**Background**

A contractor that sprays crops and hauls small loads in fields without mains power needs a petrol-fuelled multirotor aircraft. It is a bare carrier: spray kits and cargo hooks are separate and bolt on below. The contractor flies, transports and repairs its own machines. It wants a middle-priced machine, and about 150 are needed a year.

**Goals**

- Carry 12 kg, and hover with it for at least 40 minutes on one filling.
- If the engine stops in the air, hover for another 90 seconds to land.
- If one rotor stops, keep enough thrust to come down under control.
- Show the pilot the view ahead and straight down.
- Fold and unfold by hand, without tools.
- Let a broken blade be changed singly in the field with hand tools.
- Refuel from outside without removing a cover.
- Stop the engine, or everything, by hand on the ground; stop rotors and engine by radio.

**Constraints**

- Ready to fly, it fits in a circle of 3.2 m with the rotors turning.
- Folded, it stands on its own gear on a van floor of 1.5 x 1.4 m, under 0.85 m of headroom.
- Empty mass is at most 32 kg, so that two people can lift it.
- Kits attach by eight M6 holes in two rows 30 mm apart, at 50 and 100 mm either side of the middle, or by one central M8. They need a fused 50 V supply and one signal.
- Kits are up to 320 mm tall and hang clear of level ground.
- It survives touching down at 1 m/s, fully loaded.
- It works in air from 0 to 40 °C, in dust, rain and spray mist.

---

**What 12 kg asks of the rotors**

I allow 28.8 kg empty, 3 kg of petrol and 12 kg of payload: 43.8 kg. I size the drives for 45.5 kg, or 446 N, because empty masses grow.

Four large rotors would fit the 3.2 m circle and hover efficiently, but a quadcopter that loses one falls. Eight would survive, yet two more arms at roughly 2 kg each would break the 32 kg limit. Six it is. If one stops, its opposite is throttled back and four remain: 4 x 142 N = 568 N, 1.27 times the weight.

Each two-blade propeller is 864 mm across. The side rotors sit 945 mm from the centre and the others 970 mm, which leaves 94 mm between the closest discs.

**Petrol to thrust**

Driving six rotors by shafts from one engine would need a gearbox and a shaft joint at every fold, and variable pitch for control. A generator needs only wires across the fold, so I choose a series hybrid.

Hover takes 108 A at 50 V, or 5.4 kW. A bought 124 cc flat twin with a 6 kW starter-generator covers it in mild air. Its crankshaft gives 8 N m at 8,000 rpm, 6.7 kW before generator losses.

Full thrust takes 13.5 kW, or 320 A at the sagging bus. The generator gives 120 A and a 12-cell, 6 Ah battery the other 200 A. The same 2 kg battery is the reserve if the engine stops: 0.27 kWh / 5.4 kW is 3 minutes nominal, about 2 usable.

Each rotor needs 2.6 N m in hover and 4.9 N m at full thrust. The bought outrunner gives 3.4 N m continuously and 5.7 N m at peak, and drives the hub directly on two sealed bearings.

**Arms that close under thrust**

Rigid arms measure more than 1.9 m tip to tip, too long for the van, so each arm folds down near its middle. Full thrust puts 142 N x 0.512 m = 73 N m on that joint. With the hinge above the tube, a latch would carry this as 1.3 kN on every flight. I put the 6 mm pin 26 mm below the tube's axis, so that thrust presses two flanges together. The sprung latch on top then holds only the arm's weight and landing shocks.

Mitred keels stop the fold at 80°, with the motors 27 mm off the ground. At 90° only 8 mm would be left.

Arm tubes are 35 mm 6061. The inner one has a 2 mm wall: 142 N x 0.807 m at the edge of a side arm's outer root clamp gives 71 MPa, against a yield of about 275. The outer one has 1.5 mm. Sawn tube and milled slit clamps need no tooling at this volume, and key screws fix each rotor's angle.

Two 3 mm plates of 7075, 50 mm apart, hold the root clamps. I estimate 45 MPa in them at full thrust, but about 200 if the clamps work slack, hence the stronger alloy.

**Blades that fold and can be replaced**

Each blade swings on a steel bush between two hub plates. A shoulder screw clamps the bush solid, so the nut's torque does not alter the friction of the rubber washer. One screw and one nut free a blade. Moulded glass-filled nylon gives repeatable blades, 900 a year of each hand. For transport the blades fold inward into foam holders, which slide inward off the tips before flight and stay on the arm.

**Heat under a plastic canopy**

A radiator would add coolant, a pump and hoses. Instead, each cylinder has a shroud and an 80 mm fan. At 135 m³/h, 2 kW warms the air by about 46 K. That air passes through a closed aluminium box round the headers and silencer, and leaves at the tail with the exhaust. Battery, electronics, engine intake and fuel hoses lie outside the box. The canopy and lower shell are vacuum-formed ASA, since moulds for injection would not pay at 150 sets.

**Fuel low and central**

The tank hangs under the centre, so the trim hardly changes as it empties, and away from the exhaust. It is rotomoulded HDPE of about 4.4 litres, slung in two bands on sponge. Its filler stands out beyond the side of the body.

**Landing gear and load beam**

A loaded touchdown at 1 m/s carries ½ x 45.5 x 1² = 23 J. If the skids slide freely, four splayed 20 x 1.5 mm legs take it as springs, each with about 1 kN at its foot and 360 MPa at the brace. That exceeds 6061, so the legs are 7075-T6. The peak is nearly 9 g.

Braces tie the legs at 390 mm. At 9 g, a payload of 12 kg pulls with 1,060 N. Taken as hinged at its ends, each cross brace is then bent by 265 N x 171 mm = 45 N m, or about 270 MPa, and the legs' pull of up to 1.7 kN adds 36 MPa. These 306 MPa are beyond the 275 of 6061, so the cross braces too are of 7075-T6, which yields at about 500.

A folded sheet beam is clamped under the two cross braces and carries the payload holes. A rigid load on the central M8 bends it by 1,060 N x 298 mm / 4 = 79 N m. With 2 mm sheet and 15 mm lips that would be over 300 MPa, beyond the sheet's yield of about 190; with 4 mm and 20 mm lips it is about 105. The M8 also bends the web across the 58 mm between the lips: 1,060 N x 58 mm / 4 = 15 N m, on a strip as wide as that less the hole, gives about 120 MPa, and the beam's own bending adds 45 there. In 3 mm sheet the web alone would reach about 210.

The tees are printed PA12: their crossing bores would need costly mould cores. In PA12, which breaks at about 48 MPa, the brace corners would come close to their strength at touchdown, so they are milled from 6061, at a higher price.

**Wires, controls and camera**

Two power leads and a signal lead run inside each arm. The signal lead passes 26 mm above the fold pin, so folding draws out about 36 mm (26 x 1.4 rad); waves in the leads store more. One board distributes the bus, and all six arms plug into it.

Two mushroom switches under the body's edge, on the filler's side, stop the engine alone or make the whole bus dead. A fused payload socket sits just below them. A bought gimbal under the nose pans 150° each way and tilts from 15° up to 90° down.

**Assembly and service**

Arms and gear sides are built separately. Clamps and sockets go on the lower plate, the upper plate closes it, and the arms slide in and are keyed. Then come the distribution board, shells, tank, gear, avionics, power unit, battery, camera and canopy.

The battery lifts out once the canopy is off, its plug pulled and two belts undone. The price of the compact centre is that the arm plugs lie under the engine: changing a speed controller means lifting out the power unit.

**Check against the brief**

- Payload of 12 kg: met in thrust; 852 N of thrust is 1.9 times the weight. The generator has only a tenth in hand at hover, and air at 40 °C, 6% thinner than at 20 °C, may use that up. Its hot output must be worked out, and a stronger unit chosen if it falls short.
- Forty minutes: to be tested. At an assumed 0.6 kg/kWh, 3 kg lasts 55 minutes.
- Engine stop, 90 seconds: about 2 minutes estimated; to be tested.
- Rotor stop: thrust met at 1.27. The remaining four cannot control yaw independently, so the flight controller must be set to give yaw up, and a controlled descent is to be tested. Missed where a shorted controller stops the rotor, until each arm has its own fuse.
- View ahead and down: met.
- Folding by hand: met; with the arm's weight held by the other hand, its latch opens by thumb at about 5 N.
- Blade change: met, with one screw and one nut.
- Outside refuelling: met.
- Stops: hand switches are fitted, but lie inside the ring of rotors and are only for use at standstill. Turning rotors must be stopped by radio; the radio stop is to be tested.
- Flying circle: met, 2.80 m.
- Folded size: met, 1.31 x 1.21 m and 0.75 m high.
- Empty mass: 28.8 kg estimated; to be weighed.
- Kit holes, supply and signal: met.
- Kit height: met, 362 mm under the beam's lips.
- Touchdown: met on paper only for a level landing on skids that slide. Of a yield of about 500 MPa, the legs take 360 and the cross braces 306; of about 190, the load beam takes up to 120 + 45 = 165. Ground that grips the skids (friction above tan 20° = 0.36), or one skid landing first, is harder on them. Both cases must be worked out, and legs, cross braces or beam strengthened if they fail.
- Climate: to be tested, above all cylinder-head and canopy temperatures on a 40 °C day. Dust, rain and spray mist: not shown; the distribution board lies bare in the cooling air and needs a protective coating, which isn't in the model yet.
- Middle price: not costed.

Two more things need watching. The blade necks flex once a turn in forward flight, so their fatigue life needs a test, which must set, before release, the hours after which they are replaced. The arms have no fuses of their own, so a shorted controller loads the whole bus. Before release, each arm needs one on the distribution board that carries 320 A / 6 = 53 A yet blows before the other rotors lose power; its rating must be worked out and tested. The model does not have these fuses yet, and the blades' replacement hours are not set.

design.py (build123d, millimetres) builds the pieces and their assembly, and ends with product, the parts list, where each made piece names the folder of its shop programs. Its other words: bodies: what moves as one, the first standing still; joins: how the copies of a body hold; joints: a tree, each at 0 in the pose drawn; stops: copies that meet at the end of a range; springs: their two ends; cables: drawn only; order: each copy with the way it comes from, and how far; show: about six seconds of the product at work; carries: the load of its use; yearly: how many are made in a year; spec: the ratings, loads, sizes and flows of such a product; drives: what moves each axis; tools: tool points with their payload; balances: it walks, flies, swims or balances. Part 1 of 4:

FILE: design.py
"""Petrol-electric agricultural hexacopter with folding arms and blades, and a ball camera. The nose points to -y."""
import functools
import math

from build123d import *


# ---- Skeleton
ARM_Z = 590                                    # tube axes over the ground
ARM_ANGLES = (0, 60, 120, 180, 240, 300)
FOLD_R = (433, 458, 458, 433, 458, 458)        # the side arms sit closer in
ROTOR_X = 512                                  # fold to rotor axis
REAR_ARMS = (1, 2)                             # they carry the satellite aerials
LEG_Y, LEG_SPLAY, TRACK, BRACE_Z = 130, 20, 650, 390

# ---- Screws: pitch, clearance hole and spanner size by thread size
PITCH = {3: 0.5, 4: 0.7, 5: 0.8, 6: 1}
CLEAR = {3: 3.4, 4: 4.5, 5: 5.5, 6: 6.6}
STANDOFF_ACROSS = {3: 5.5, 4: 7}
LEAD_IN = 0.5                                  # on bores
SHELL_HOLE, SHELL_WASHER = 4.5, (9, 0.8)       # the shells grow with heat, and slide under large washers
# Every screw in a tapped hole goes in with medium thread locker, and every nut is a lock nut

# ---- Arm; x runs outward from the fold and z up from the tube's axis
TUBE_D, TUBE_WALL, ROOT_WALL, TUBE_ROOT, TUBE_TIP = 35, 1.5, 2, -355, 538               # the inner tube has the thicker wall
CLAMP_BORE = TUBE_D + 0.1                      # of the slit clamps, before they are drawn shut
KEY_X, KEY_SEAT, KEY_SPOT, KEY_HOLE = 34, 20.6, 8, 4.1                                  # at each clamp an M4 screw's tip clocks the tube and keeps it in
LEAD_X, LEAD_HOLE = 380, 20                    # the controller's leads enter the tube here, with their XT60 plug on
FOLD_L, SLEEVE_D, FLANGE_D, FLANGE_T, SOCKET_X, CABLE_BORE = 48, 42, 52, 10, 8.5, 28
PIN_Z, PIN_D, KNUCKLE_R, KEEL_W, TONGUE_W, RELIEF_Z, FOLD_PLAY, FOLD_ANGLE = -26, 6, 6, 26, 12, -17, 0.1, 80
KEEL_L, KEEL_Z, RELIEF_X = 13, -38, KNUCKLE_R + 0.3
EAR_W, EAR_Z, EAR_SCREW_Z, EAR_SCREWS, EAR_SEAT, EAR_SINK = 16, -29.5, -24.5, (27, 41), 6, 7.5
SLIT_W, SLIT_SAW, SLIT_END = 1.5, 40, (30.5, -36)
LUG_W, LUG_Z, LUG_FLOOR, CORNER_R = 20, 34, 21.5, 2.6
LATCH_T, LATCH_X, LATCH_Z, LATCH_PIN, LATCH_TAIL, LATCH_UNDER, LATCH_TOP, LATCH_HEEL = 8, 5.5, 29, 4, 30, 32, 47, (0.5, 2.5)
SPRING_X, SPRING_D, SPRING_WIRE, SPRING_COILS, SPRING_FREE, SPRING_Z = 16, 5.5, 0.7, 11, 23, (19, 35.5)   # 11 N of preload
LATCH_SLOT, LATCH_BORE, LATCH_PRESS, SPRING_SEAT = LATCH_T + 0.2, LATCH_PIN + 0.03, LATCH_PIN - 0.02, SPRING_D + 0.5
HOOK_T, HOOK_PLAY, HEEL_PLAY = 5.5, 0.15, 0.1
PIN_SHANK, PIN_HEAD, PIN_TIP, PIN_NECK = PIN_D - 0.04, (9, 2), KEEL_W + 2.6, PIN_D - 0.3
CLIP_D, CLIP_T, PIN_GROOVE = 5, 0.7, (KEEL_W + 0.15, 0.8)                               # DIN 6799 groove
MOUNT_L, MOUNT_D, MOUNT_W, MOUNT_TOP, MOUNT_DECK, MOUNT_EAR, MOUNT_SCREW_X = 56, 41, 62, 34, 4.5, 14, 18
MOTOR_HOLES = [(x, y) for x in (-12, 12) for y in (-25, 25)]
MOTOR_D, MOTOR_H, MOTOR_SEAT, SHAFT_D, PILOT_D = 89, 38, 48, 12, 16
HUB_HOLES = [(x, y) for x in (-11, 11) for y in (-11, 11)]                              # four M4 on a 31 mm circle
PIVOT_Y, PIVOT_D, SHOULDER_L, HUB_W, HUB_SIDE, HUB_END, HUB_T, HUB_PLATE_T, WASHER_T, ROOT_T, ROOT_R, ROOT_L = 33, 6, 20, 34, 20, 12, 4.5, 4, 2, 6, 16, 16
RUBBER_T, RUBBER_GAP, NUT_WASHER_T = 3, 2.5, 1   # a squeezed rubber washer gives each blade its friction
BUSH_D, BUSH_BORE, HEAD_WASHER_T = 10, 6.1, 1.6  # the blade swings on a bush, which the nut clamps between the hub's ears
HUB_Z, HUB_GAP, PIVOT_BORE = MOUNT_TOP + MOTOR_SEAT, ROOT_T + WASHER_T + RUBBER_GAP, PIVOT_D + 0.03
BLADE_Z = HUB_Z + HUB_T + WASHER_T + ROOT_T / 2
# Blade stations: distance from the pivot, leading edge, trailing edge, pitch angle, thickness, camber and, in the neck, the edges' thickness
BLADE_NECK = [(ROOT_L, ROOT_R, -ROOT_R, 0, ROOT_T, 0, ROOT_T), (30, 16, -17, 3, 4.4, 0.1, 3.6), (50, 18, -23, 12, 4.2, 0.7, 2)]   # it flexes once a turn, and leaves the root without a step
AEROFOIL = [(80, 22, -33, 18, 4.5, 1.8), (125, 25, -37, 16, 4.4, 2.4), (180, 23, -33, 13, 4.2, 2.2),
            (240, 19.5, -28, 10, 3.8, 1.9), (300, 16, -22.5, 8, 3.2, 1.5), (350, 12, -17, 7, 2.6, 1.1), (380, 8, -13.5, 6.5, 2.1, 0.8), (399, 1, -10, 6, 1.6, 0.3)]
BLADE_EDGE = 0.9
BLADE = BLADE_NECK + [(*station, BLADE_EDGE) for station in AEROFOIL]
ESC_X, ESC_W, ESC_Z, STRAP_X, STRAP_L, STRAP_W, STRAP_T, STRAP_GAP = (368, 452), 60, (22, 50), 412, 42, 62, 1.5, 0.5
ESC_HOLES = [(x, y) for x in (-15, 15) for y in (-26, 26)]
HOLDER_X, HOLDER_T, HOLDER_W, HOLDER_Z, WINDOW = (222, 200, 238, 200, 278, 242), 15, (78, 144), (-40, 110), (124, 77, 101)
HOLDER_GRIP, HOLDER_STOP = 2, 285              # at the stop, the widening blades are wedged in the window
LENS_D, LENS_T, LENS_EDGE, LENS_DEEP, LENS_SPIGOT, LENS_BORE, LAMP_D, LAMP_T, LAMP_PADS = TUBE_D - 0.6, 3, 1.5, 9, TUBE_D - 2 * TUBE_WALL - 0.3, 25, 29, 1.6, 14
AERIAL_X, AERIAL_D, AERIAL_STEM, AERIAL_Z, COLLAR_L = -58, 18, 8, (24, 70), 16

# ---- Centre frame
PLATE_T, PLATE_GAP = 3, 50
LOWER_Z, UPPER_Z = ARM_Z - PLATE_GAP / 2 - PLATE_T, ARM_Z + PLATE_GAP / 2              # undersides
BAY_Z, TOP_Z = LOWER_Z + PLATE_T, UPPER_Z + PLATE_T
CLAMP_W, CLAMP_T, CLAMP_BOLT_Y, CLAMP_THREAD = 56, 14, 23, (14, 9)
CLAMP_R = [(r + TUBE_ROOT + CLAMP_T / 2, outer) for r, outer in zip(FOLD_R, (131, 210, 210, 131, 210, 210))]
BOARD_R, BOARD_T, BOARD_Z, BOARD_TONGUE = 58, 3.5, BAY_Z + 15, (50, (-133, 102))
PLUG_R, PLUG_PINS_R, PLUG_PITCH, PLUG_PIN, INLET_AT, INLET_PITCH, INLET_PIN, INLET_H = (40, 70), 42, 7.2, 2.7, (11.5, -95), 19, 10, 42   # XT60 and QS10
SIGNAL_R, BOARD_SOCKETS = 31, {"receiver": (0, -48), "loom": (-7, -119.5), "avionics": (15, -119.5), "fuel level": (-8, -127.5), "pump": (12, -127.5),
                               "engine": (-13, 56), "engine stop": (-3.5, 56), "payload": (10, 57), "right fan": (4.5, 46), "left fan": (-4.5, 46)}
AIR_HOLE = (0, 200, 66)                        # in both plates, under the silencer's box
ECU_SLOT, SWITCH_HOLE = ((-122, -96), (54, 94)), (104, 50, 16)                          # for leads, in the upper plate
CLEAT_Y, CLEAT_X, CLEAT_W, CLEAT_T, CLEAT_PITCH, CANOPY_SCREW_Z = (-138, 42, 138), 134, 22, 3, 11, 634

# ---- Shells; the plan is an octagon: half width, where the sides end, half width of the ends, half length
PLAN = (150, 160, 85, 255)
RIM_Z, ROOF_Z, CROWN_R, SHELL_T, DRAFT, EDGE_R, LIP = 611, 742, 730, 2, 6, 7, 3
TAIL_Y, TAIL_SLOPE = 140, 15
NOSE_Y, NOSE_W, NOSE_Z, NOSE_SLOPE, NOSE_ROUND, NOSE_BLEND = -378, (62, 80), 667, 5, 12, 18
OUTLET_W, OUTLET_Z, OUTLET_R = 152, 706, 8     # the notch in the tail, where the hot air and the exhaust leave
SIDE_VENTS, VENT_W = ((52, 706, 72), (48, 688, 108), (60, 670, 84)), 9                  # y, z and length of each slot
HOOD_X, HOOD_Y, HOOD, HOOD_SLOT = (-43, -15), 92, (16, 96, 7), (8, 80)
TUB_Z, TUB_DRAFT, NOTCH_D = (LOWER_Z - SHELL_T, RIM_Z - 2), 3, 38
TUB_SEAM, TUB_TAB, TUB_TILT, SEAT_D, SEAT_DEEP = 2, (112, 16), 15, 10, 0.3              # the lower shell's halves meet under nose and tail

# ---- Landing gear
LEG_D, LEG_WALL, BRACE_D, BRACE_WALL, SKID_L, PAD_D, PAD_L = 20, 1.5, 16, 1, 612, 32, 160
SKID_Z = PAD_D / 2
SOCKET = (27, 44, 16)                          # flange: across, along, least depth under the plate
SOCKET_D, SOCKET_FLATS, SOCKET_BORE, SOCKET_L, LEG_TOP, LEG_FOOT, LEG_BOLT_Z = 26, 24, LEG_D + 0.15, 40, 8, 12, -29
SOCKET_HOLES = [(x, y) for x in (-7, 7) for y in (-17, 17)]
FITTING_D, BRACE_FITTING_D, BOND, TEE_L, CROSS_Y, BRACE_END = 25, 21, 0.4, 36, 19, 12
TEE_BOLT, CORNER_BOLT, BOLT_PADS = 26, 19, FITTING_D + 0.4                              # through the leg; the corner's lies in its neutral plane
WHIP_Z, WHIP_L = 466, 46
BEAM, BEAM_T, SADDLE, SADDLE_X, SADDLE_Y, SADDLE_GAP = (66, 340, 20), 4, (10, 34, 12), 18, 12.5, 0.15   # the load beam under the cross braces
LOAD_HOLES = [(x, y) for x in (-15, 15) for y in (-100, -50, 50, 100)]                  # M6 for a spray kit, round one M8 for a hook

# ---- Tank and rails
TANK, TANK_R, TANK_WALL, TANK_TOP, TANK_PARTING, TANK_DRAFT = (146, 280, 118), 16, 3, 549, 10, 1.5
SUMP, SUMP_PLAY, SEAL_T, SEAL_SQUEEZE, PICK_UP = (70, 16), 3, 1.5, 0.2, (14, 10)
VENT_AT, SENDER_AT, VENT_HOLE, UNION_HOLE, VENT_Z, BARB_L = (-45, -105), (0, -105), 12, 16, 6.5, 9   # in the roof
SNOUT, SNOUT_R, NECK_AT = (54, 36), 5, (176, -55)   # the filler stands out on the right, clear of the body
NECK_D, NECK_PITCH, NECK_HOLE, NECK_BORE, NECK_Z = 36, 2, 30, 26, 545                   # neck thread M36 x 2; its lip is level with the roof
CAP_D, CAP_L, CAP_FLOOR, CAP_RELIEF, FLUTES, FLUTE_D, FLUTE_DEEP, FLUTE_L = 52, 18, 5, (36.6, 4), 8, 14, 3.5, 12
RAIL_X, RAIL_Z, RAIL_L, HANGER_Y, HANGER_W, HANGER_T, HANGER_BORE, HANGER_HOLES = 88, 541, 250, 100, 23, 10, BRACE_D + 0.2, (-6.5, 6.5)
BAND_W, BAND_T, BAND_R, BAND_TAIL, BAND_SLOT, CUSHION = 26, 1.5, 8, 3, (HANGER_T + 0.6, -16), (50, 20, 20)
BAND_PAD, BAND_GAP = (40, 24, 8), 5.5          # sponge takes up the tank's scatter and its swelling in petrol

# ---- Power unit
CRANK_Z, FRONT_Y, REAR_Y, BULKHEAD_T, BULKHEAD_W, FOOT_X, FOOT_W, FOOT_Y, FOOT_L, ISOLATOR_H = 678, -72, 110, 3, 62, 39, 20, 16, 26, 20
ENGINE_HOLES = [(x, z) for x in (-22, 22) for z in (-22, 22)]
CYLINDER_Y, CYLINDER_STAGGER, BARREL_D, FIN_X, FIN_W, FIN_T, FIN_PITCH, FINS, SPARK_X, SPARK_D, SPARK_Z = 62, 7, 58, 56, 80, 1.5, 5, 15, 104, 15, 49
PORT_X, PORT_Y, PORT_Z, PORT_PITCH, PIPE_D, PIPE_WALL, PIPE_R, PORT_FLANGE_T, GASKET_T, WEDGE_T = 88, 112, -18, 34, 20, 1, 35, 4.8, 1, 1.8
CAN_Y, CAN_D, CAN_L, CAN_WALL, PIPE_HOLE, HEADER_END, TAILPIPE_L, TAILPIPE_Y = 202, 54, 100, 1, PIPE_D + 0.25, 22, 88, 192
THROTTLE_Y, SPIGOT_Y, BOX_AT, BOX, BOX_LUG, BOX_FINS, BOX_SOCKET = 132, 135, (108, -92), (50, 60, 36), 35, (8, 44), (-8, 12)
ECU, ECU_AT, ECU_PITCH = (46, 62, 40), (-112, 63), 44                                   # between the plates
INTAKE_RING, INTAKE_HOLE = (27, 3.5), 34       # the rear bulkhead's hole is the O-ring's groove
# Each fan blows 135 m3/h of cold air through its cylinder's shroud: 23 m/s over 0.12 m2 of fin, which sheds 2 kW at about 200 C.
# That air, 46 K warmer, sweeps headers and silencer inside a closed box and leaves at the tail. All else under the canopy lies upstream, in cold air.
FAN_X, FAN_W, FAN_T, FAN_PITCH, FAN_BORE, FAN_HUB, GUARD_T = 92, 80, 38, 71.5, 76, 42, 3
SHROUD_X, SHROUD_Y, SHROUD_Z, SHROUD_T, SHROUD_FACE = (FAN_X - FAN_W / 2, FAN_X + FAN_W / 2), (-8, 134), 42, 1, 10
SHIELD_Z, SHIELD_T, SHIELD_Y, SHIELD_KNEE, SHIELD_MOUTH, FIREWALL_Y = (627, 697), 1, 121, 147, (56, 260), 167
SHIELD_LUGS, SHIELD_POSTS = [(62, 127), (122, 127)], [(-40, 246), (40, 246)]

# ---- Battery, avionics and camera
BATTERY, BATTERY_Y, PAD_T, BELT_Y = (136, 112, 64), -178, 2, (-156, -196)
DECK_Z, DECK_T, DECK_POSTS = TOP_Z + 30, 2, [(x, y) for x in (-78, 78) for y in (-140, -214)]   # the battery lies on top, over the avionics
CAMERA_Y, CAMERA_Z, BALL_D, BALL_SLICE, POST_L, DAMPER_H, GIMBAL_PLATE_T = -298, 468, 104, 33, 60, 15, 2
CAMERA_POSTS = [(x, y) for x in (-48, 48) for y in (-44, 34)]
DAMPERS = [(x, y) for x in (-28, 28) for y in (-26, 26)]
GIMBAL_HOLES = [(x, y) for x in (-12, 12) for y in (-12, 12)]
FIXED_Z = UPPER_Z - POST_L
FLOAT_Z = FIXED_Z + DAMPER_H
CONTROLLER, SIDE_MODULE, SATELLITE, RADIO, RECEIVER, SOCKET_OUT, SOCKET_Z = (62, 46, 18), (34, 52, 15), (46, 22, 13), (62, 66, 18), (28, 18, 12), 3, 7
CONTROLLER_AT, POWER_AT, HUB_AT, SATELLITE_AT, RADIO_AT = (0, -164), (54, -177), (-54, -177), (0, -215), (0, -322)
PUMP_AT, RECEIVER_AT, STUB_AT = (0, -190), (-101, -48), (-24, -216)
PANEL_X, PANEL_Y, PANEL_Z, PANEL_T, PANEL_HOLE = (116, 138), (32, 102), 496, 2, 16.2    # under the right edge
SWITCHES, SWITCH_DEEP, OUTLET_AT, OUTLET_DEEP = [(50, 538), (84, 538)], 28, (67, 510), 14               # y and z on the panel

X, Y, Z = Vector(1, 0, 0), Vector(0, 1, 0), Vector(0, 0, 1)
LOW = (Align.CENTER, Align.CENTER, Align.MIN)
sin, cos, tan = (lambda a, f=f: f(math.radians(a)) for f in (math.sin, math.cos, math.tan))


# ---- Features; each works on the part that is being built
def rod(at, along, d, length, mode=Mode.ADD):
    with Locations(Plane(origin=Vector(at), z_dir=Vector(along))):
        Cylinder(d / 2, length, align=LOW, mode=mode)


def hole(at, along, d, depth):
    rod(at, along, d, depth, Mode.SUBTRACT)


def lead_in(at, along, d):
    """A chamfer at the mouth of a bore."""
    with Locations(Plane(origin=Vector(at), z_dir=Vector(along))):
        Cone(d / 2 + LEAD_IN, d / 2 - LEAD_IN, 2 * LEAD_IN, align=LOW, mode=Mode.SUBTRACT)


def tapped(at, along, m, depth):
    """A blind thread, with its core hole three pitches deeper."""
    hole(at, along, m, depth)
    hole(at, along, m - PITCH[m], depth + 3 * PITCH[m])


def block(xs, ys, zs, r=0, mode=Mode.ADD):
    """A box between limits, with upright corners of radius r."""
    extrude(Pos(0, 0, min(zs)) * oblong(xs, ys, r), amount=abs(zs[1] - zs[0]), dir=Z, mode=mode)


def outline(points, r=0):
    """A face through corners (x, y) or (x, y, radius); r is the radius of the others."""
    corners, edges, ends = [Vector(*p[:2]) for p in points], [], []
    for k, p in enumerate(points):
        radius, at = p[2] if len(p) > 2 else r, corners[k]
        a, b = (corners[k - 1] - at).normalized(), (corners[(k + 1) % len(points)] - at).normalized()
        half = math.acos(max(-1, min(1, a.dot(b)))) / 2
        ends.append((at + a * radius / math.tan(half), at + b * radius / math.tan(half)))
        if radius:
            edges.append(Edge.make_three_point_arc(ends[k][0], at + (a + b).normalized() * (radius / math.sin(half) - radius), ends[k][1]))
    edges += [Edge.make_line(p[1], q[0]) for p, q in zip(ends, ends[1:] + ends[:1]) if (p[1] - q[0]).length > 1e-6]
    face = Face(Wire(edges))
    return face if face.normal_at().Z > 0 else -face


def oblong(xs, ys, r=0):
    return outline([(xs[0], ys[0]), (xs[1], ys[0]), (xs[1], ys[1]), (xs[0], ys[1])], r)


def both(size):
    return (-size / 2, size / 2)


def mirrored(half):
    """All corners of an outline from those on its +x side."""
    return [*half, *[(-p[0], *p[1:]) for p in reversed(half)]]


def disc(d, x=0, y=0):
    return Pos(x, y) * Face(Wire.make_circle(d / 2))


def plate(face, t, holes=(), windows=()):
    """A flat piece on z = 0 with round holes (x, y, d) and windows."""
    with BuildPart() as part:
        extrude(face, amount=t)
        if holes or windows:
            extrude([*[disc(d, x, y) for x, y, d in holes], *windows], amount=t, dir=Z, mode=Mode.SUBTRACT)
    return part.part


def tube(d, wall, start, end, along=X, holes=()):
    """A length of tube with cross holes (at, along, d, depth)."""
    with BuildPart() as part:
        rod(along * start, along, d, end - start)
        hole(along * start, along, d - 2 * wall, end - start)
        for cross in holes:
            hole(*cross)
    return part.part


def turned(profile):
    """A body of revolution about z from corners (radius, z) or (radius, z, fillet)."""
    with BuildPart() as part:
        revolve(Plane.XZ * outline(profile), Axis.Z)
    return part.part


def bent(path, t, r):
    """The section of a strip of thickness t that lies to the left of the corners in path; r is the inside radius of each bend."""
    corners = [Vector(*p) for p in path]
    ways = [(b - a).normalized() for a, b in zip(corners, corners[1:])]
    lefts = [Z.cross(w) for w in ways]
    near, far = [tuple(path[0])], [tuple(corners[0] + lefts[0] * t)[:2]]
    for k in range(1, len(path) - 1):
        inside = ways[k - 1].cross(ways[k]).Z > 0
        mitre = corners[k] + (lefts[k - 1] + lefts[k]) * (t / (1 + lefts[k - 1].dot(lefts[k])))
        near.append((*path[k], r + t * inside))
        far.append((mitre.X, mitre.Y, r + t * (not inside)))
    return outline([*near, tuple(path[-1]), tuple(corners[-1] + lefts[-1] * t)[:2], *reversed(far)])


def polar(r, angle, across=0):
    return (r * cos(angle) - across * sin(angle), r * sin(angle) + across * cos(angle))


# ---- Arm
def inner_tube_holes():
    """For the key screws of the inner root clamp and of the fork."""
    return [((TUBE_ROOT + CLAMP_T / 2, 0, TUBE_D / 2), -Z, KEY_HOLE, 5), ((-KEY_X, TUBE_D / 2, 0), -Y, KEY_HOLE, 5)]


def rear_inner_tube_holes():
    return [*inner_tube_holes(), ((AERIAL_X, 0, TUBE_D / 2), -Z, AERIAL_STEM, 8)]


def outer_tube_holes():
    """For the key screws of the tongue and of the motor mount, and for the leads."""
    return [*[((x, -TUBE_D / 2, 0), Y, KEY_HOLE, 5) for x in (KEY_X, ROTOR_X)], ((LEAD_X, 0, TUBE_D / 2), -Z, LEAD_HOLE, 12)]


def make_inner_tube():
    return tube(TUBE_D, ROOT_WALL, TUBE_ROOT, -SOCKET_X, holes=inner_tube_holes())


def make_rear_inner_tube():
    return tube(TUBE_D, ROOT_WALL, TUBE_ROOT, -SOCKET_X, holes=rear_inner_tube_holes())


def make_outer_tube():
    return tube(TUBE_D, TUBE_WALL, SOCKET_X, TUBE_TIP, holes=outer_tube_holes())


def lobed(d, lobes, r):
    """A circle with rectangular lobes (width, end, corner radius) above or below it, blended by r."""
    with BuildSketch() as sketch:
        Circle(d / 2)
        for width, end, corner in lobes:
            add(oblong(both(width), (0, end), corner))
        fillet(sketch.vertices().filter_by(lambda v: abs(math.hypot(v.X, v.Y) - d / 2) < 0.01 and abs(v.Y) > 1), r)
    return sketch.sketch


MITRE = [((PIN_Z - z) * tan(FOLD_ANGLE / 2), z) for z in (PIN_Z - KNUCKLE_R, KEEL_Z)]


def fold_half(knuckles, reliefs):
    """Slit sleeve, butting flange, latch lug above and keel below; the two keels' mitres meet to stop the fold."""
    heel, keel = PIN_Z - KNUCKLE_R, (KEEL_W, KEEL_Z, 0)
    with BuildPart() as half:
        extrude(Plane.YZ * lobed(FLANGE_D, [(LUG_W, LUG_Z, 2), keel], 5.5), amount=FLANGE_T, dir=X)
        extrude(Plane.YZ.offset(FLANGE_T) * lobed(SLEEVE_D, [keel], 5.5), amount=KEEL_L - FLANGE_T, dir=X)
        extrude(Plane.YZ.offset(KEEL_L) * lobed(SLEEVE_D, [(EAR_W, EAR_Z, 2)], 5.5), amount=FOLD_L - KEEL_L, dir=X)
        extrude(Plane.XZ * outline([(0, heel), *MITRE, (0, KEEL_Z)]), amount=KEEL_W, both=True, mode=Mode.SUBTRACT)
        hole((SOCKET_X, 0, 0), X, CLAMP_BORE, FOLD_L)
        hole((0, 0, 0), X, CABLE_BORE, SOCKET_X)
        lead_in((FOLD_L, 0, 0), -X, CLAMP_BORE)
        lead_in((0, 0, 0), X, CABLE_BORE)
        block((0, FLANGE_T), both(LATCH_SLOT), (LUG_FLOOR, LUG_Z), mode=Mode.SUBTRACT)
        hole((KEY_X, -KEY_SEAT, 0), -Y, KEY_SPOT, 2)
        hole((KEY_X, 0, 0), -Y, 4, KEY_SEAT)
        for ys in reliefs:
            extrude(Plane.YZ * oblong(ys, (heel - 5, RELIEF_Z), CORNER_R), amount=RELIEF_X, dir=X, mode=Mode.SUBTRACT)
        for y0, y1 in knuckles:
            rod((0, y0, PIN_Z), Y, 2 * KNUCKLE_R, y1 - y0)
        hole((0, -KEEL_W, PIN_Z), Y, PIN_D, 2 * KEEL_W)
        hole((LATCH_X, -LUG_W, LATCH_Z), Y, LATCH_PRESS, 2 * LUG_W)
        slit = outline([(SLIT_END[0] - SLIT_SAW / 2, KEEL_Z - 1), (SLIT_END[0] - SLIT_SAW / 2, SLIT_END[1] + SLIT_SAW / 2, SLIT_SAW / 2), (FOLD_L + 1, SLIT_END[1] + SLIT_SAW / 2), (FOLD_L + 1, KEEL_Z - 1)])
        extrude(Plane.XZ * slit, amount=SLIT_W / 2, both=True, mode=Mode.SUBTRACT)
        for x in EAR_SCREWS:
            hole((x, -SLEEVE_D / 2, EAR_SCREW_Z), Y, 4, SLEEVE_D)
            hole((x, 0, EAR_SCREW_Z), -Y, CLEAR[4], SLEEVE_D / 2)
            hole((x, -EAR_SEAT, EAR_SCREW_Z), -Y, EAR_SINK, SLEEVE_D / 2)
    return half.part


# Knuckles, and reliefs for those of the other half and for the pin's head and clip, as ranges of y
FORK_GAP = TONGUE_W / 2 + FOLD_PLAY
FORK = [(-KEEL_W / 2, -FORK_GAP), (FORK_GAP, KEEL_W / 2)], [(-FLANGE_D, -KEEL_W / 2), (-FORK_GAP, FORK_GAP), (KEEL_W / 2, FLANGE_D)]
TONGUE = [both(TONGUE_W)], [(-FLANGE_D, -TONGUE_W / 2), (TONGUE_W / 2, FLANGE_D)]


def make_fold_fork():
    return fold_half(*FORK)


def make_fold_tongue():
    with BuildPart() as tongue:
        add(fold_half(*TONGUE))
        hole((SPRING_X, 0, SPRING_Z[0]), Z, SPRING_SEAT, 5)
    return tongue.part


def make_fold_pin():
    r, head, high, (z, width) = PIN_SHANK / 2, PIN_HEAD[0] / 2, PIN_HEAD[1], PIN_GROOVE
    return turned([(0, -high), (head - 0.3, -high), (head, 0.3 - high), (head, 0), (PIN_NECK / 2, 0), (PIN_NECK / 2, width), (r, width), (r, z), (CLIP_D / 2, z), (CLIP_D / 2, z + width), (r, z + width), (r, PIN_TIP - 0.4), (r - 0.4, PIN_TIP), (0, PIN_TIP)])


def make_latch():
    """The undercut hook drops over the fork's pin; its slanted nose rides up on that pin as the arm closes. While the arm is open, its heel rests on the floor of the tongue's slot."""
    pin = LATCH_PIN / 2
    hook, throat, top, heel = -LATCH_X - pin - HOOK_PLAY, LATCH_Z + pin, LATCH_Z + pin + HOOK_T, LUG_FLOOR + HEEL_PLAY
    side = outline([(hook - HOOK_T, top, 3), (hook - HOOK_T, throat, 1), (hook - 0.5, LATCH_Z - 2.5, 0.3), (hook + 0.17, LATCH_Z - 2.5, 0.3), (hook - 0.13, throat, 1.55), (LATCH_HEEL[0], throat, 1.6),
                    (LATCH_HEEL[0], heel, 0.5), (LATCH_HEEL[1], heel, 1), (FLANGE_T, LATCH_Z - 3.5, 4), (FLANGE_T, LATCH_UNDER, 1.6), (LATCH_TAIL, LATCH_UNDER, 1), (LATCH_TAIL, LATCH_TOP, 2), (FLANGE_T, top, 8)])
    with BuildPart() as latch:
        extrude(Plane.XZ * side, amount=LATCH_T / 2, both=True)
        hole((LATCH_X, -LATCH_T, LATCH_Z), Y, LATCH_BORE, 2 * LATCH_T)
        hole((SPRING_X, 0, SPRING_Z[1]), -Z, SPRING_SEAT, SPRING_Z[1] - LATCH_Z)
    return latch.part


# The latch opens until its tail meets the sleeve
LATCH_ARM = (LATCH_TAIL - 1 - LATCH_X, LATCH_UNDER + 1 - LATCH_Z)
LATCH_ANGLE = math.degrees(math.atan2(LATCH_ARM[1], LATCH_ARM[0]) + math.asin((LATCH_Z - SLEEVE_D / 2 - 1) / math.hypot(*LATCH_ARM)))


def make_latch_spring():
    return tube(SPRING_D, SPRING_WIRE, 0, SPRING_Z[1] - SPRING_Z[0], Z)


def mount_section():
    """A clamp ring with its ear below, and a hollow neck up to the motor's deck."""
    r, under = MOUNT_D / 2, MOUNT_TOP - MOUNT_DECK
    with BuildSketch() as section:
        add(lobed(MOUNT_D, [(MOUNT_EAR, EAR_Z, 1.5)], 1))
        add(outline(mirrored([(r - 2, -KEY_SPOT), (KEY_SEAT, -KEY_SPOT / 2), (KEY_SEAT, KEY_SPOT / 2), (r - 2, KEY_SPOT)])))
        add(outline(mirrored([(r - 1, 0), (r - 1, under, 1), (MOUNT_W / 2, under, 1), (MOUNT_W / 2, MOUNT_TOP, 1)])))
        add(outline(mirrored([(7, r, 3), (r - 4, 13, 1.5), (r - 4, under + 1, 2)])), mode=Mode.SUBTRACT)
        Circle(CLAMP_BORE / 2, mode=Mode.SUBTRACT)
    return section.sketch


def make_motor_mount():
    with BuildPart() as mount:
        extrude(Plane.YZ * mount_section(), amount=MOUNT_L / 2, both=True)
        block(both(MOUNT_L), both(SLIT_W), (EAR_Z, 0), mode=Mode.SUBTRACT)
        for x in (-MOUNT_SCREW_X, MOUNT_SCREW_X):
            hole((x, 0, EAR_SCREW_Z), Y, 4, MOUNT_EAR)
            hole((x, 0, EAR_SCREW_Z), -Y, CLEAR[4], MOUNT_EAR)
        hole((0, 0, 0), -Y, 4, KEY_SEAT)
        for x, y in MOTOR_HOLES:
            hole((x, y, MOUNT_TOP), -Z, CLEAR[4], MOUNT_DECK)
    return mount.part


MOTOR_TUBE = MOTOR_H - 7
MOTOR_BEARINGS = (6, MOTOR_TUBE - 6)           # two 6901 in the stator's tube


def make_motor_base():
    r, (low, high) = MOTOR_D / 2, MOTOR_BEARINGS
    with BuildPart() as base:
        add(turned([(10, 0), (r - 4, 0), (r - 0.5, 3), (r - 0.5, 8), (15, 8), (15, MOTOR_TUBE), (12, MOTOR_TUBE), (12, high), (10, high), (10, low + 6), (12, low + 6), (12, low), (10, low)]))
        for k in range(4):
            hole((*polar(31, 90 * k), 0), Z, 12, 8)
        for x, y in MOTOR_HOLES:
            hole((x, y, 0), Z, 4, 8)
    return base.part


def make_motor_windings():
    with BuildPart() as stator:
        rod((0, 0, 12), Z, 56, 18)
        hole((0, 0, 12), Z, 30, 18)
        with PolarLocations(33.5, 18):
            with Locations((0, 0, 21)):
                Box(13, 7.5, 23)
    return stator.part


def make_motor_bearing():
    return turned([(6, 0), (8, 0), (8, 0.4), (10.4, 0.4), (10.4, 0), (12, 0), (12, 6), (10.4, 6), (10.4, 5.6), (8, 5.6), (8, 6), (6, 6)])


def make_motor_bell():
    r, shaft, ceiling = MOTOR_D / 2, SHAFT_D / 2 - 0.02, MOTOR_H - 4.5
    with BuildPart() as bell:
        add(turned([(0, 3), (8, 3), (8, 5.95), (shaft, 5.95), (shaft, MOTOR_TUBE + 0.05), (8, MOTOR_TUBE + 0.05), (8, ceiling), (r - 3.5, ceiling), (r - 3.5, 9), (r, 9), (r, MOTOR_H - 8), (r - 0.8, MOTOR_H - 7.5), (r, MOTOR_H - 7), (r, MOTOR_H, 2.5),
                    (21, MOTOR_H, 2), (21, MOTOR_SEAT), (PILOT_D / 2 - 0.02, MOTOR_SEAT), (PILOT_D / 2 - 0.02, MOTOR_SEAT + 3), (0, MOTOR_SEAT + 3)]))
        extrude([Pos(0, 0, ceiling - 0.5) * Rot(0, 0, 45 * k) * outline([(26, -5), (38, -8), (38, 8), (26, 5)], 2.5) for k in range(8)], amount=6, dir=Z, mode=Mode.SUBTRACT)
        for x, y in HUB_HOLES:
            hole((x, y, MOTOR_SEAT), -Z, 4, 12.5)
    return bell.part


def hub_outline():
    with BuildSketch() as sketch:
        add(outline(mirrored([(HUB_END, -PIVOT_Y - HUB_END, HUB_END - 2), (HUB_W / 2, -HUB_SIDE, 6), (HUB_W / 2, HUB_SIDE, 6), (HUB_END, PIVOT_Y + HUB_END, HUB_END - 2)])))
    return sketch.sketch


def hub_holes():
    return [(0, 0, PILOT_D), *[(x, y, CLEAR[4]) for x, y in HUB_HOLES], (0, -PIVOT_Y, PIVOT_BORE), (0, PIVOT_Y, PIVOT_BORE)]


def make_hub():
    """The flanks of the centre block stop the blades at a right angle, either way."""
    with BuildPart() as hub:
        extrude(hub_outline(), amount=HUB_T)
        block(both(HUB_W - 2), both(2 * (PIVOT_Y - ROOT_R) - 0.1), (HUB_T, HUB_T + HUB_GAP), 1)
        for x, y, d in hub_holes():
            hole((x, y, 0), Z, d, HUB_T + HUB_GAP)
        lead_in((0, 0, 0), Z, PILOT_D)
    return hub.part


def make_hub_plate():
    return plate(hub_outline(), HUB_PLATE_T, hub_holes())


def make_blade_bush():
    return tube(BUSH_D, (BUSH_D - BUSH_BORE) / 2, 0, HUB_GAP, Z)


def blade_curve(station, hand, side):
    """From the leading to the trailing edge: side 1 is the back, -1 the face and 0 the camber line."""
    x, lead, trail, pitch, thick, camber, edge = station
    points = []
    for u, arch, full in ((0, 0, 0), (0.06, 0.6, 1.5), (0.5, 1.9, 1.1), (1, 0, 0)):
        y = lead + (trail - lead) * u
        points.append(Vector(x, hand * y, y * tan(pitch) + camber * arch + side * (edge + (thick - edge) * full) / 2))
    return Edge.make_bezier(*points)


def blade(hand):
    sections = []
    for station in BLADE:
        back, face = blade_curve(station, hand, 1), blade_curve(station, hand, -1)
        sections.append(Face(Wire([back, Edge.make_line(back @ 1, face @ 1), face, Edge.make_line(face @ 0, back @ 0)])))
    with BuildPart() as part:
        extrude(outline([(-ROOT_R, -ROOT_R, ROOT_R), (ROOT_L, -ROOT_R), (ROOT_L, ROOT_R), (-ROOT_R, ROOT_R, ROOT_R)]), amount=ROOT_T / 2, both=True)
        loft(sections)
        hole((0, 0, -ROOT_T), Z, BUSH_D + 0.2, 2 * ROOT_T)
    return part.part


def make_blade_ccw():
    return blade(1)


def make_blade_cw():
    return blade(-1)


def make_speed_controller():
    (x0, x1), (z0, z1) = ESC_X, ESC_Z
    with BuildPart() as case:
        block((x0, x1 - 20), both(ESC_W), (z0, z1 - 7), 5)
        block((x1 - 26, x1), both(ESC_W - 16), (z0, z1 - 9), 4)
        for k in range(-3, 4):
            block((x0 + 3, x1 - 24), (8 * k - 1, 8 * k + 1), (z1 - 7, z1))
        block((STRAP_X - STRAP_L / 2, STRAP_X + STRAP_L / 2), both(24), (12, z0))
        hole((x0, 0, 0), X, TUBE_D, x1 - x0)
        rod((LEAD_X, 0, z0), -Z, LEAD_HOLE - 1, 7)
        for x, y in ESC_HOLES:
            hole((STRAP_X + x, y, z0), Z, 3, 8)
    return case.part


def make_controller_strap():
    r, top = TUBE_D / 2, ESC_Z[0] - STRAP_GAP
    with BuildPart() as strap:
        near = [(STRAP_W / 2, top), (r, top, 2 * STRAP_T), (r, -r, r)]
        far = [(r + STRAP_T, -r - STRAP_T, r + STRAP_T), (r + STRAP_T, top - STRAP_T, STRAP_T), (STRAP_W / 2, top - STRAP_T)]
        extrude(Plane.YZ * outline([*mirrored(near), *reversed(mirrored(far[::-1]))]), amount=STRAP_L / 2, both=True)
        for x, y in ESC_HOLES:
            hole((x, y, top), -Z, CLEAR[3], STRAP_T)
    return strap.part


def make_blade_holder():
    """Firm EVA foam, 55 Shore C; the keyhole is under the tube's size, so that it grips."""
    (foot, head), (z0, z1) = HOLDER_W, HOLDER_Z
    with BuildPart() as holder:
        extrude(Plane.YZ * outline(mirrored([(foot / 2, z0), (head / 2, WINDOW[1]), (head / 2, z1)]), 10), amount=HOLDER_T / 2, both=True)
        extrude([Plane.YZ * face for face in (oblong(both(WINDOW[0]), WINDOW[1:], 6), oblong(both(TUBE_D - 7), (z0, 0)))], amount=HOLDER_T / 2, both=True, mode=Mode.SUBTRACT)
        hole((-HOLDER_T, 0, 0), X, TUBE_D - HOLDER_GRIP, 2 * HOLDER_T)
    return holder.part


def make_lamp_lens():
    r, spigot, bore = LENS_D / 2, LENS_SPIGOT / 2, LENS_BORE / 2
    return turned([(0, LENS_T), (r - LENS_EDGE, LENS_T), (r, LENS_T - LENS_EDGE), (r, 0), (spigot, 0), (spigot, 0.5 - LENS_DEEP), (spigot - 0.5, -LENS_DEEP), (bore, -LENS_DEEP), (bore, 0), (0, 0)])


def make_lamp_board():
    return plate(disc(LAMP_D), LAMP_T)


def make_aerial_collar():
    with BuildPart() as collar:
        rod((-COLLAR_L / 2, 0, 0), X, TUBE_D + 5, COLLAR_L)
        rod((0, 0, 0), Z, COLLAR_L - 1, AERIAL_Z[0])
        hole((-COLLAR_L, 0, 0), X, TUBE_D + BOND, 2 * COLLAR_L)
        lead_in((COLLAR_L / 2, 0, 0), -X, TUBE_D + BOND)
        hole((0, 0, 0), Z, AERIAL_STEM + BOND, AERIAL_Z[0])
    return collar.part


def make_satellite_aerial():
    r, high = AERIAL_D / 2, AERIAL_Z[1] - AERIAL_Z[0]
    return turned([(0, -5), (AERIAL_STEM / 2, -5), (AERIAL_STEM / 2, 0), (r + 1, 0), (r + 1, 8), (r, 10), (r, high, 3), (0, high)])


# ---- Centre frame
def octagon(inset):
    """The corners of the body's plan on the +x side, front to back, set in by inset."""
    w, side, end, length = PLAN
    slant = math.atan2(w - end, length - side)
    a, b = inset * math.tan(slant / 2), inset * math.tan(math.pi / 4 - slant / 2)
    return [(end - b, inset - length), (w - inset, a - side), (w - inset, side - a), (end - b, length - inset)]


def nose_half(y, inset=0):
    return NOSE_W[0] + (NOSE_W[1] - NOSE_W[0]) * (y - NOSE_Y) / (-PLAN[3] - NOSE_Y) - inset


def plan_with_nose(inset, r):
    body = octagon(inset)
    front = NOSE_Y + inset
    root = nose_half(body[0][1], inset)
    slide = (body[0][0] - root) / ((body[1][0] - body[0][0]) / (body[1][1] - body[0][1]) - (NOSE_W[1] - NOSE_W[0]) / (-PLAN[3] - NOSE_Y))
    return outline(mirrored([(nose_half(front, inset), front, r + NOSE_ROUND), (nose_half(body[0][1] - slide, inset), body[0][1] - slide), *body[1:]]), r)


def leg_x(z):
    return TRACK / 2 - (z - SKID_Z) * tan(LEG_SPLAY)


QUARTERS = [(1, 1), (1, -1), (-1, 1), (-1, -1)]
CLAMP_BOLTS = [polar(r, a, y) for a, radii in zip(ARM_ANGLES, CLAMP_R) for r in radii for y in (-CLAMP_BOLT_Y, CLAMP_BOLT_Y)]
ROOT_KEYS = [polar(radii[0], a) for a, radii in zip(ARM_ANGLES, CLAMP_R)]
BOARD_HOLES = [*[polar(BOARD_R - 7, a) for a in (30, 150, 210, 330)], *[(x, BOARD_TONGUE[1][0] + 5) for x in both(BOARD_TONGUE[0] - 10)]]
SOCKET_SCREWS = [(sx * leg_x(LOWER_Z) + x, sy * LEG_Y + y) for sx, sy in QUARTERS for x, y in SOCKET_HOLES]
HANGER_SCREWS = [(sx * RAIL_X + x, sy * HANGER_Y) for sx, sy in QUARTERS for x in HANGER_HOLES]
HALF_SCREWS = [(52, -232), (119, 0), (52, 232)]
TUB_SCREWS = [(s * x, s * y) for s in (1, -1) for x, y in HALF_SCREWS]
CLEAT_SCREWS = [(s * CLEAT_X, y + dy) for s in (1, -1) for y in CLEAT_Y for dy in both(CLEAT_PITCH)]
ISOLATORS = [(s * FOOT_X, y) for y in (FRONT_Y - FOOT_Y, REAR_Y + FOOT_Y) for s in (-1, 1)]
BOX_SCREWS = [(s * BOX_AT[0], BOX_AT[1] + y) for s in (1, -1) for y in (-BOX_LUG, BOX_LUG)]
ECU_SCREWS = [(ECU_AT[0], ECU_AT[1] + y) for y in both(ECU_PITCH)]
SHIELD_SCREWS = [(s * x, y) for s in (1, -1) for x, y in SHIELD_LUGS]
PUMP_SCREWS = [(PUMP_AT[0], PUMP_AT[1] + y) for y in (-19, 19)]
PANEL_SCREWS = [(PANEL_X[0] + 9, y) for y in (PANEL_Y[0] + 8, PANEL_Y[1] - 8)]
FAN_HOLES = [(x, y) for x in both(FAN_PITCH) for y in both(FAN_PITCH)]
WHIP_HOLE, PUMP_HOLE, CAMERA_HOLE, GROMMET_HOLE = (RECEIVER_AT[0], -74), (27, -214), (0, -262), 12


def lower_plate_holes():
    """Plain holes (x, y, d), and threads (x, y, size)."""
    plain = [*[(*p, CLEAR[4]) for p in CLAMP_BOLTS + SOCKET_SCREWS + HANGER_SCREWS], *[(*p, CLEAR[3]) for p in BOARD_HOLES + ECU_SCREWS], (0, 0, 70), AIR_HOLE, (*WHIP_HOLE, GROMMET_HOLE), (*PUMP_HOLE, GROMMET_HOLE)]
    return plain, [*[(*p, 3) for p in TUB_SCREWS + PUMP_SCREWS + PANEL_SCREWS], (*STUB_AT, 5)]


def make_lower_plate():
    """Its windows let the cooling air in."""
    plain, threads = lower_plate_holes()
    air = [outline([(62, s * 38), (114, s * 38), (114, s * 90), (92, s * 90)], 6) for s in (1, -1)]
    air += [outline(mirrored(half), 7) for half in ([(12, 62), (32, 152)], [(25, -120), (12, -62)])]
    return plate(outline(mirrored(octagon(10)), 10), PLATE_T, plain + threads, air)


def upper_plate_holes():
    posts = DECK_POSTS + [(x, CAMERA_Y + y) for x, y in CAMERA_POSTS]
    plain = [*[(*p, CLEAR[4]) for p in CLAMP_BOLTS + ROOT_KEYS + posts], *[(*p, CLEAR[6]) for p in ISOLATORS], AIR_HOLE, (*CAMERA_HOLE, GROMMET_HOLE), SWITCH_HOLE]
    return plain, [(*p, 3) for p in CLEAT_SCREWS + BOX_SCREWS]


def make_upper_plate():
    """The power board lifts out through the opening in the middle. The windows in the nose draw cold air over the avionics and the battery."""
    plain, threads = upper_plate_holes()
    bay = outline(mirrored([(27, -136), (27, -72), (48, -62), (72, -18), (72, 18), (48, 62), (27, 72), (27, 150)]), 5)
    air = [oblong((s * 14, s * 38), (-280, -232), 6) for s in (1, -1)]
    return plate(plan_with_nose(9, 8), PLATE_T, plain + threads, [bay, *air, oblong(*ECU_SLOT, 12)])


def make_root_clamp():
    """Two screws hold it on the lower plate. Two more come down through the upper plate, and one of them draws the slit shut; an inner clamp takes a key screw between them."""
    top, (upper, lower) = PLATE_GAP / 2, CLAMP_THREAD
    with BuildPart() as clamp:
        extrude(Plane.YZ * oblong(both(CLAMP_W), both(PLATE_GAP), 1), amount=CLAMP_T / 2, both=True)
        hole((-CLAMP_T, 0, 0), X, CLAMP_BORE, 2 * CLAMP_T)
        for side in (1, -1):
            lead_in((side * CLAMP_T / 2, 0, 0), X * -side, CLAMP_BORE)
        block(both(CLAMP_T), (0, CLAMP_W), both(SLIT_W), mode=Mode.SUBTRACT)
        hole((0, 0, top), -Z, 4, top)
        for y in (-CLAMP_BOLT_Y, CLAMP_BOLT_Y):
            hole((0, y, 0), Z, CLEAR[4], top)
            tapped((0, y, 0), -Z, 4, upper)
            tapped((0, y, -top), Z, 4, lower)
    return clamp.part


def wall_x(z):
    """The outside of the canopy's side wall at height z."""
    return PLAN[0] - (z - RIM_Z) * tan(DRAFT)


WALL_NORMAL = Vector(cos(DRAFT), 0, sin(DRAFT))
CLEAT_PATH = [(CLEAT_X - 6, 0), *[(wall_x(z) - SHELL_T / cos(DRAFT), z - TOP_Z) for z in (TOP_Z, CANOPY_SCREW_Z + 6)]]


def make_canopy_cleat():
    with BuildPart() as cleat:
        extrude(Plane.XZ * bent(CLEAT_PATH, CLEAT_T, CLEAT_T), amount=CLEAT_W / 2, both=True)
        hole((wall_x(CANOPY_SCREW_Z), 0, CANOPY_SCREW_Z - TOP_Z), -WALL_NORMAL, 3, 6)
        for y in both(CLEAT_PITCH):
            hole((CLEAT_X, y, 0), Z, CLEAR[3], CLEAT_T)
    return cleat.part


def board_outline():
    with BuildSketch() as sketch:
        Circle(BOARD_R)
        add(oblong(both(BOARD_TONGUE[0]), BOARD_TONGUE[1], 4))
        fillet(sketch.vertices().filter_by(lambda v: abs(math.hypot(v.X, v.Y) - BOARD_R) < 0.01 and abs(v.Y) > 1), 2)
    return sketch.sketch


def make_power_board():
    pins = [(*polar(PLUG_PINS_R, a, y), PLUG_PIN) for a in ARM_ANGLES for y in both(PLUG_PITCH)] + [(s * INLET_AT[0], INLET_AT[1] + y, INLET_PIN) for s in (1, -1) for y in both(INLET_PITCH)]
    return plate(board_outline(), BOARD_T, [(*p, 3.2) for p in BOARD_HOLES] + pins)


# ---- Shells
def drafted(plan, z0, z1, inset, slope):
    """Walls that lean in by slope from plan(inset) at z0."""
    return Solid.make_loft([(Pos(0, 0, z) * plan(inset + (z - z0) * slope)).outer_wire() for z in (z0, z1)], ruled=True)


def nose_side(wall):
    """The nose's top, which sweeps up into the front wall."""
    top = lambda y: NOSE_Z - wall + (y - NOSE_Y) * tan(NOSE_SLOPE)
    front = lambda z: wall + 0.1 - PLAN[3] + (z - RIM_Z) * tan(DRAFT)
    y = front(top(front(NOSE_Z)))
    return outline([(NOSE_Y - 10, LOWER_Z), (0, LOWER_Z), (0, ROOF_Z), (front(ROOF_Z), ROOF_Z), (front(top(y)), top(y), NOSE_BLEND + wall), (NOSE_Y - 10, top(NOSE_Y - 10))])


@functools.cache
def canopy_body(wall, bottom):
    """The canopy as a solid: its outside for wall = 0, the room in it for its thickness."""
    inset, r = wall / cos(DRAFT) - (RIM_Z - bottom) * tan(DRAFT), EDGE_R - wall
    body = drafted(lambda i: outline(mirrored(octagon(i)), EDGE_R + 3 - wall), bottom, ROOF_Z + 5, inset, tan(DRAFT))
    axis = ROOF_Z - CROWN_R
    crown = Solid.make_cylinder(CROWN_R - wall, 800, Plane((0, -400, axis), x_dir=X, z_dir=Y))
    tail = Plane((0, TAIL_Y, ROOF_Z - wall / cos(TAIL_SLOPE)), z_dir=(0, sin(TAIL_SLOPE), cos(TAIL_SLOPE)))
    body = (body & crown).solid().split(tail, Keep.BOTTOM)
    body = body.fillet(60 - wall, [e for e in body.edges() if e.bounding_box().min.Z > ROOF_Z - 20 and e.bounding_box().size.X > PLAN[0] and e.center().Y > 0])
    body = body.fillet(r, [e for e in body.edges() if e.bounding_box().min.Z > RIM_Z + 60 and e.bounding_box().min.X * e.bounding_box().max.X > 0 or e.bounding_box().min.Z > RIM_Z + 60 and abs(e.center().Y) > PLAN[3] - 25])
    back = 20 - PLAN[3]
    nose = drafted(lambda i: outline(mirrored([(nose_half(NOSE_Y + i, i), NOSE_Y + i, EDGE_R + 3 + NOSE_ROUND - wall), (nose_half(back, i + 2), back)])), bottom, NOSE_Z + 35, inset, tan(DRAFT))
    nose = (nose & Solid.extrude(Plane.YZ.offset(-PLAN[0]) * nose_side(wall), X * 2 * PLAN[0])).solid()
    ridge = lambda box: box.min.Z > RIM_Z + 20 and box.min.Z < NOSE_Z + 34 and (box.min.X * box.max.X > 0 or box.max.Y < NOSE_Y + 20)
    nose = nose.fillet(r, [e for e in nose.edges() if ridge(e.bounding_box())])
    return body.fuse(nose)


def hood_place(x):
    lean = math.degrees(math.asin(x / CROWN_R))
    return Location((x, HOOD_Y, ROOF_Z - CROWN_R * (1 - cos(lean))), (0, lean, 0))


def canopy_screws():
    return [(Vector(s * wall_x(CANOPY_SCREW_Z), y, CANOPY_SCREW_Z), Vector(s * WALL_NORMAL.X, 0, WALL_NORMAL.Z)) for s in (1, -1) for y in CLEAT_Y]


def outlet_outline():
    return oblong(both(OUTLET_W), (RIM_Z - 2 * OUTLET_R, OUTLET_Z), OUTLET_R)


def make_canopy():
    with BuildPart() as canopy:
        extrude(Pos(0, 0, RIM_Z) * plan_with_nose(-LIP, EDGE_R + 3 + LIP), amount=SHELL_T)
        fillet(canopy.edges().group_by(Axis.Z)[-1], SHELL_T - 0.2)
        add(canopy_body(0, RIM_Z))
        add(canopy_body(SHELL_T, RIM_Z - 10), mode=Mode.SUBTRACT)
        for y, z, length in SIDE_VENTS:                # the vents of both sides
            extrude(Plane.YZ * oblong((y - length / 2, y + length / 2), (z - VENT_W / 2, z + VENT_W / 2), VENT_W / 2), amount=PLAN[0], both=True, mode=Mode.SUBTRACT)
        for x in HOOD_X:
            block((x - HOOD_SLOT[0] / 2, x + HOOD_SLOT[0] / 2), (HOOD_Y - HOOD_SLOT[1] / 2, HOOD_Y + HOOD_SLOT[1] / 2), (ROOF_Z - 12, ROOF_Z + 1), HOOD_SLOT[0] / 2, Mode.SUBTRACT)
        extrude(Plane.XZ.offset(25 - PLAN[3]) * outlet_outline(), amount=30, dir=Y, mode=Mode.SUBTRACT)
        for at, out in canopy_screws():
            hole(at + out, -out, SHELL_HOLE, 5)
    return canopy.part

def make_roof_vent():
    """A hood over a slot in the roof, open to both sides."""
    w, length, high = HOOD
    with BuildPart() as hood:
        block(both(w), both(length), (0, high), w / 2 - 1)
        fillet(hood.edges().group_by(Axis.Z)[-1], 2)
        block(both(HOOD_SLOT[0]), both(HOOD_SLOT[1]), (0, high - 2), 3.5, Mode.SUBTRACT)
        for y in (-26, 0, 26):
            block(both(w), (y - 10, y + 10), (2, high - 2.5), mode=Mode.SUBTRACT)
    return hood.part


@functools.cache
def tub_body(wall, top):
    """The lower shell as a solid: its outside for wall = 0, the room in it for its thickness."""
    floor = TUB_Z[0] + wall
    body = drafted(lambda i: outline(mirrored(octagon(i)), 10 - wall), floor, top, 1 + wall + (TUB_Z[1] - floor) * tan(TUB_DRAFT), -tan(TUB_DRAFT))
    return body.fillet(4.5 - wall, body.edges().group_by(Axis.Z)[0])


def tub_opening():
    """What is routed out of the floor, round the air inlets, the leg sockets and the clamp screws."""
    x, y = leg_x(LOWER_Z) + SOCKET[0] / 2 + 2, LEG_Y + SOCKET[1] / 2 + 3
    quarter = [TUB_TAB, (x, TUB_TAB[1]), (x, y), (127, 178), (85, 202), (36, 220), (24, 236), (-10, 236)]
    return outline([*quarter, *[(x, -y) for x, y in reversed(quarter)]], 5.5)


def make_lower_shell():
    """The right half; turned round, it is the left one. To come off, it tilts outward and slides down along the legs."""
    with BuildPart() as tub:
        add(tub_body(0, TUB_Z[1]))
        add(tub_body(SHELL_T, TUB_Z[1] + 10), mode=Mode.SUBTRACT)
        split(bisect_by=Plane.YZ.offset(TUB_SEAM / 2))
        faces = tub_opening(), *[disc(SHELL_HOLE, x, y) for x, y in HALF_SCREWS]
        extrude([Pos(0, 0, TUB_Z[0] - 1) * face for face in faces], amount=SHELL_T + 3, dir=Z, mode=Mode.SUBTRACT)
        extrude([Pos(0, 0, TUB_Z[0]) * disc(SEAT_D, x, y) for x, y in HALF_SCREWS], amount=SEAT_DEEP, dir=Z, mode=Mode.SUBTRACT)
        notch = outline(mirrored([(NOTCH_D / 2, -NOTCH_D / 2, NOTCH_D / 2), (NOTCH_D / 2, NOTCH_D)]))
        for angle in ARM_ANGLES[-1:] + ARM_ANGLES[:2]:
            extrude(Location((0, 0, ARM_Z), (0, 0, angle)) * (Plane.YZ.offset(100) * notch), amount=200, dir=Vector(*polar(1, angle)), mode=Mode.SUBTRACT)
    return tub.part


# ---- Landing gear; a leg's own z runs up along it, and its +x points away from the aircraft
LEG_L = (LOWER_Z - SKID_Z) / cos(LEG_SPLAY)
BRACE_AT = (BRACE_Z - SKID_Z) / cos(LEG_SPLAY)
PLATE_NORMAL = Vector(sin(LEG_SPLAY), 0, cos(LEG_SPLAY))
PLATE_ACROSS = Vector(cos(LEG_SPLAY), 0, -sin(LEG_SPLAY))
CROSS_L, SIDE_L = 2 * (leg_x(BRACE_Z) + BRACE_END), 2 * (LEG_Y - BRACE_END)


def leg_holes():
    """For the bolts of the socket, the tee and the brace corner."""
    return [((0, -LEG_D / 2, LEG_L + LEG_BOLT_Z), Y, CLEAR[4], LEG_D), ((-LEG_D / 2, 0, TEE_BOLT), X, CLEAR[3], LEG_D), ((0, -LEG_D / 2, BRACE_AT + CORNER_BOLT), Y, CLEAR[3], LEG_D)]


def make_leg():
    return tube(LEG_D, LEG_WALL, LEG_FOOT, LEG_L - LEG_TOP, Z, leg_holes())


def make_skid():
    return tube(LEG_D, LEG_WALL, *both(SKID_L), Y)


def make_side_brace():
    return tube(BRACE_D, BRACE_WALL, *both(SIDE_L), Y)


def make_cross_brace():
    return tube(BRACE_D, BRACE_WALL, *both(CROSS_L))


def make_skid_pad():
    return tube(PAD_D, (PAD_D - LEG_D) / 2, 0, PAD_L, Y)


def make_leg_socket():
    with BuildPart() as socket:
        block(both(SOCKET[0]), both(SOCKET[1]), (-SOCKET[2], 10), 2)
        split(bisect_by=Plane((0, 0, 0), z_dir=PLATE_NORMAL), keep=Keep.BOTTOM)
        extrude(Pos(0, 0, -SOCKET[2]) * (disc(SOCKET_D) & oblong(both(2 * SOCKET_D), both(SOCKET_FLATS))), amount=SOCKET_L - SOCKET[2], dir=-Z)
        hole((0, 0, -LEG_TOP), -Z, SOCKET_BORE, SOCKET_L)
        lead_in((0, 0, -SOCKET_L), Z, SOCKET_BORE)
        hole((0, -SOCKET_D, LEG_BOLT_Z), Y, CLEAR[4], 2 * SOCKET_D)
        for x, y in SOCKET_HOLES:
            tapped(PLATE_ACROSS * x + Y * y, -PLATE_NORMAL, 4, 8)
    return socket.part


def bolt_pads(z, along):
    start = Z * z - along * BOLT_PADS / 2
    rod(start, along, 8, BOLT_PADS)
    hole(start, along, CLEAR[3], BOLT_PADS)
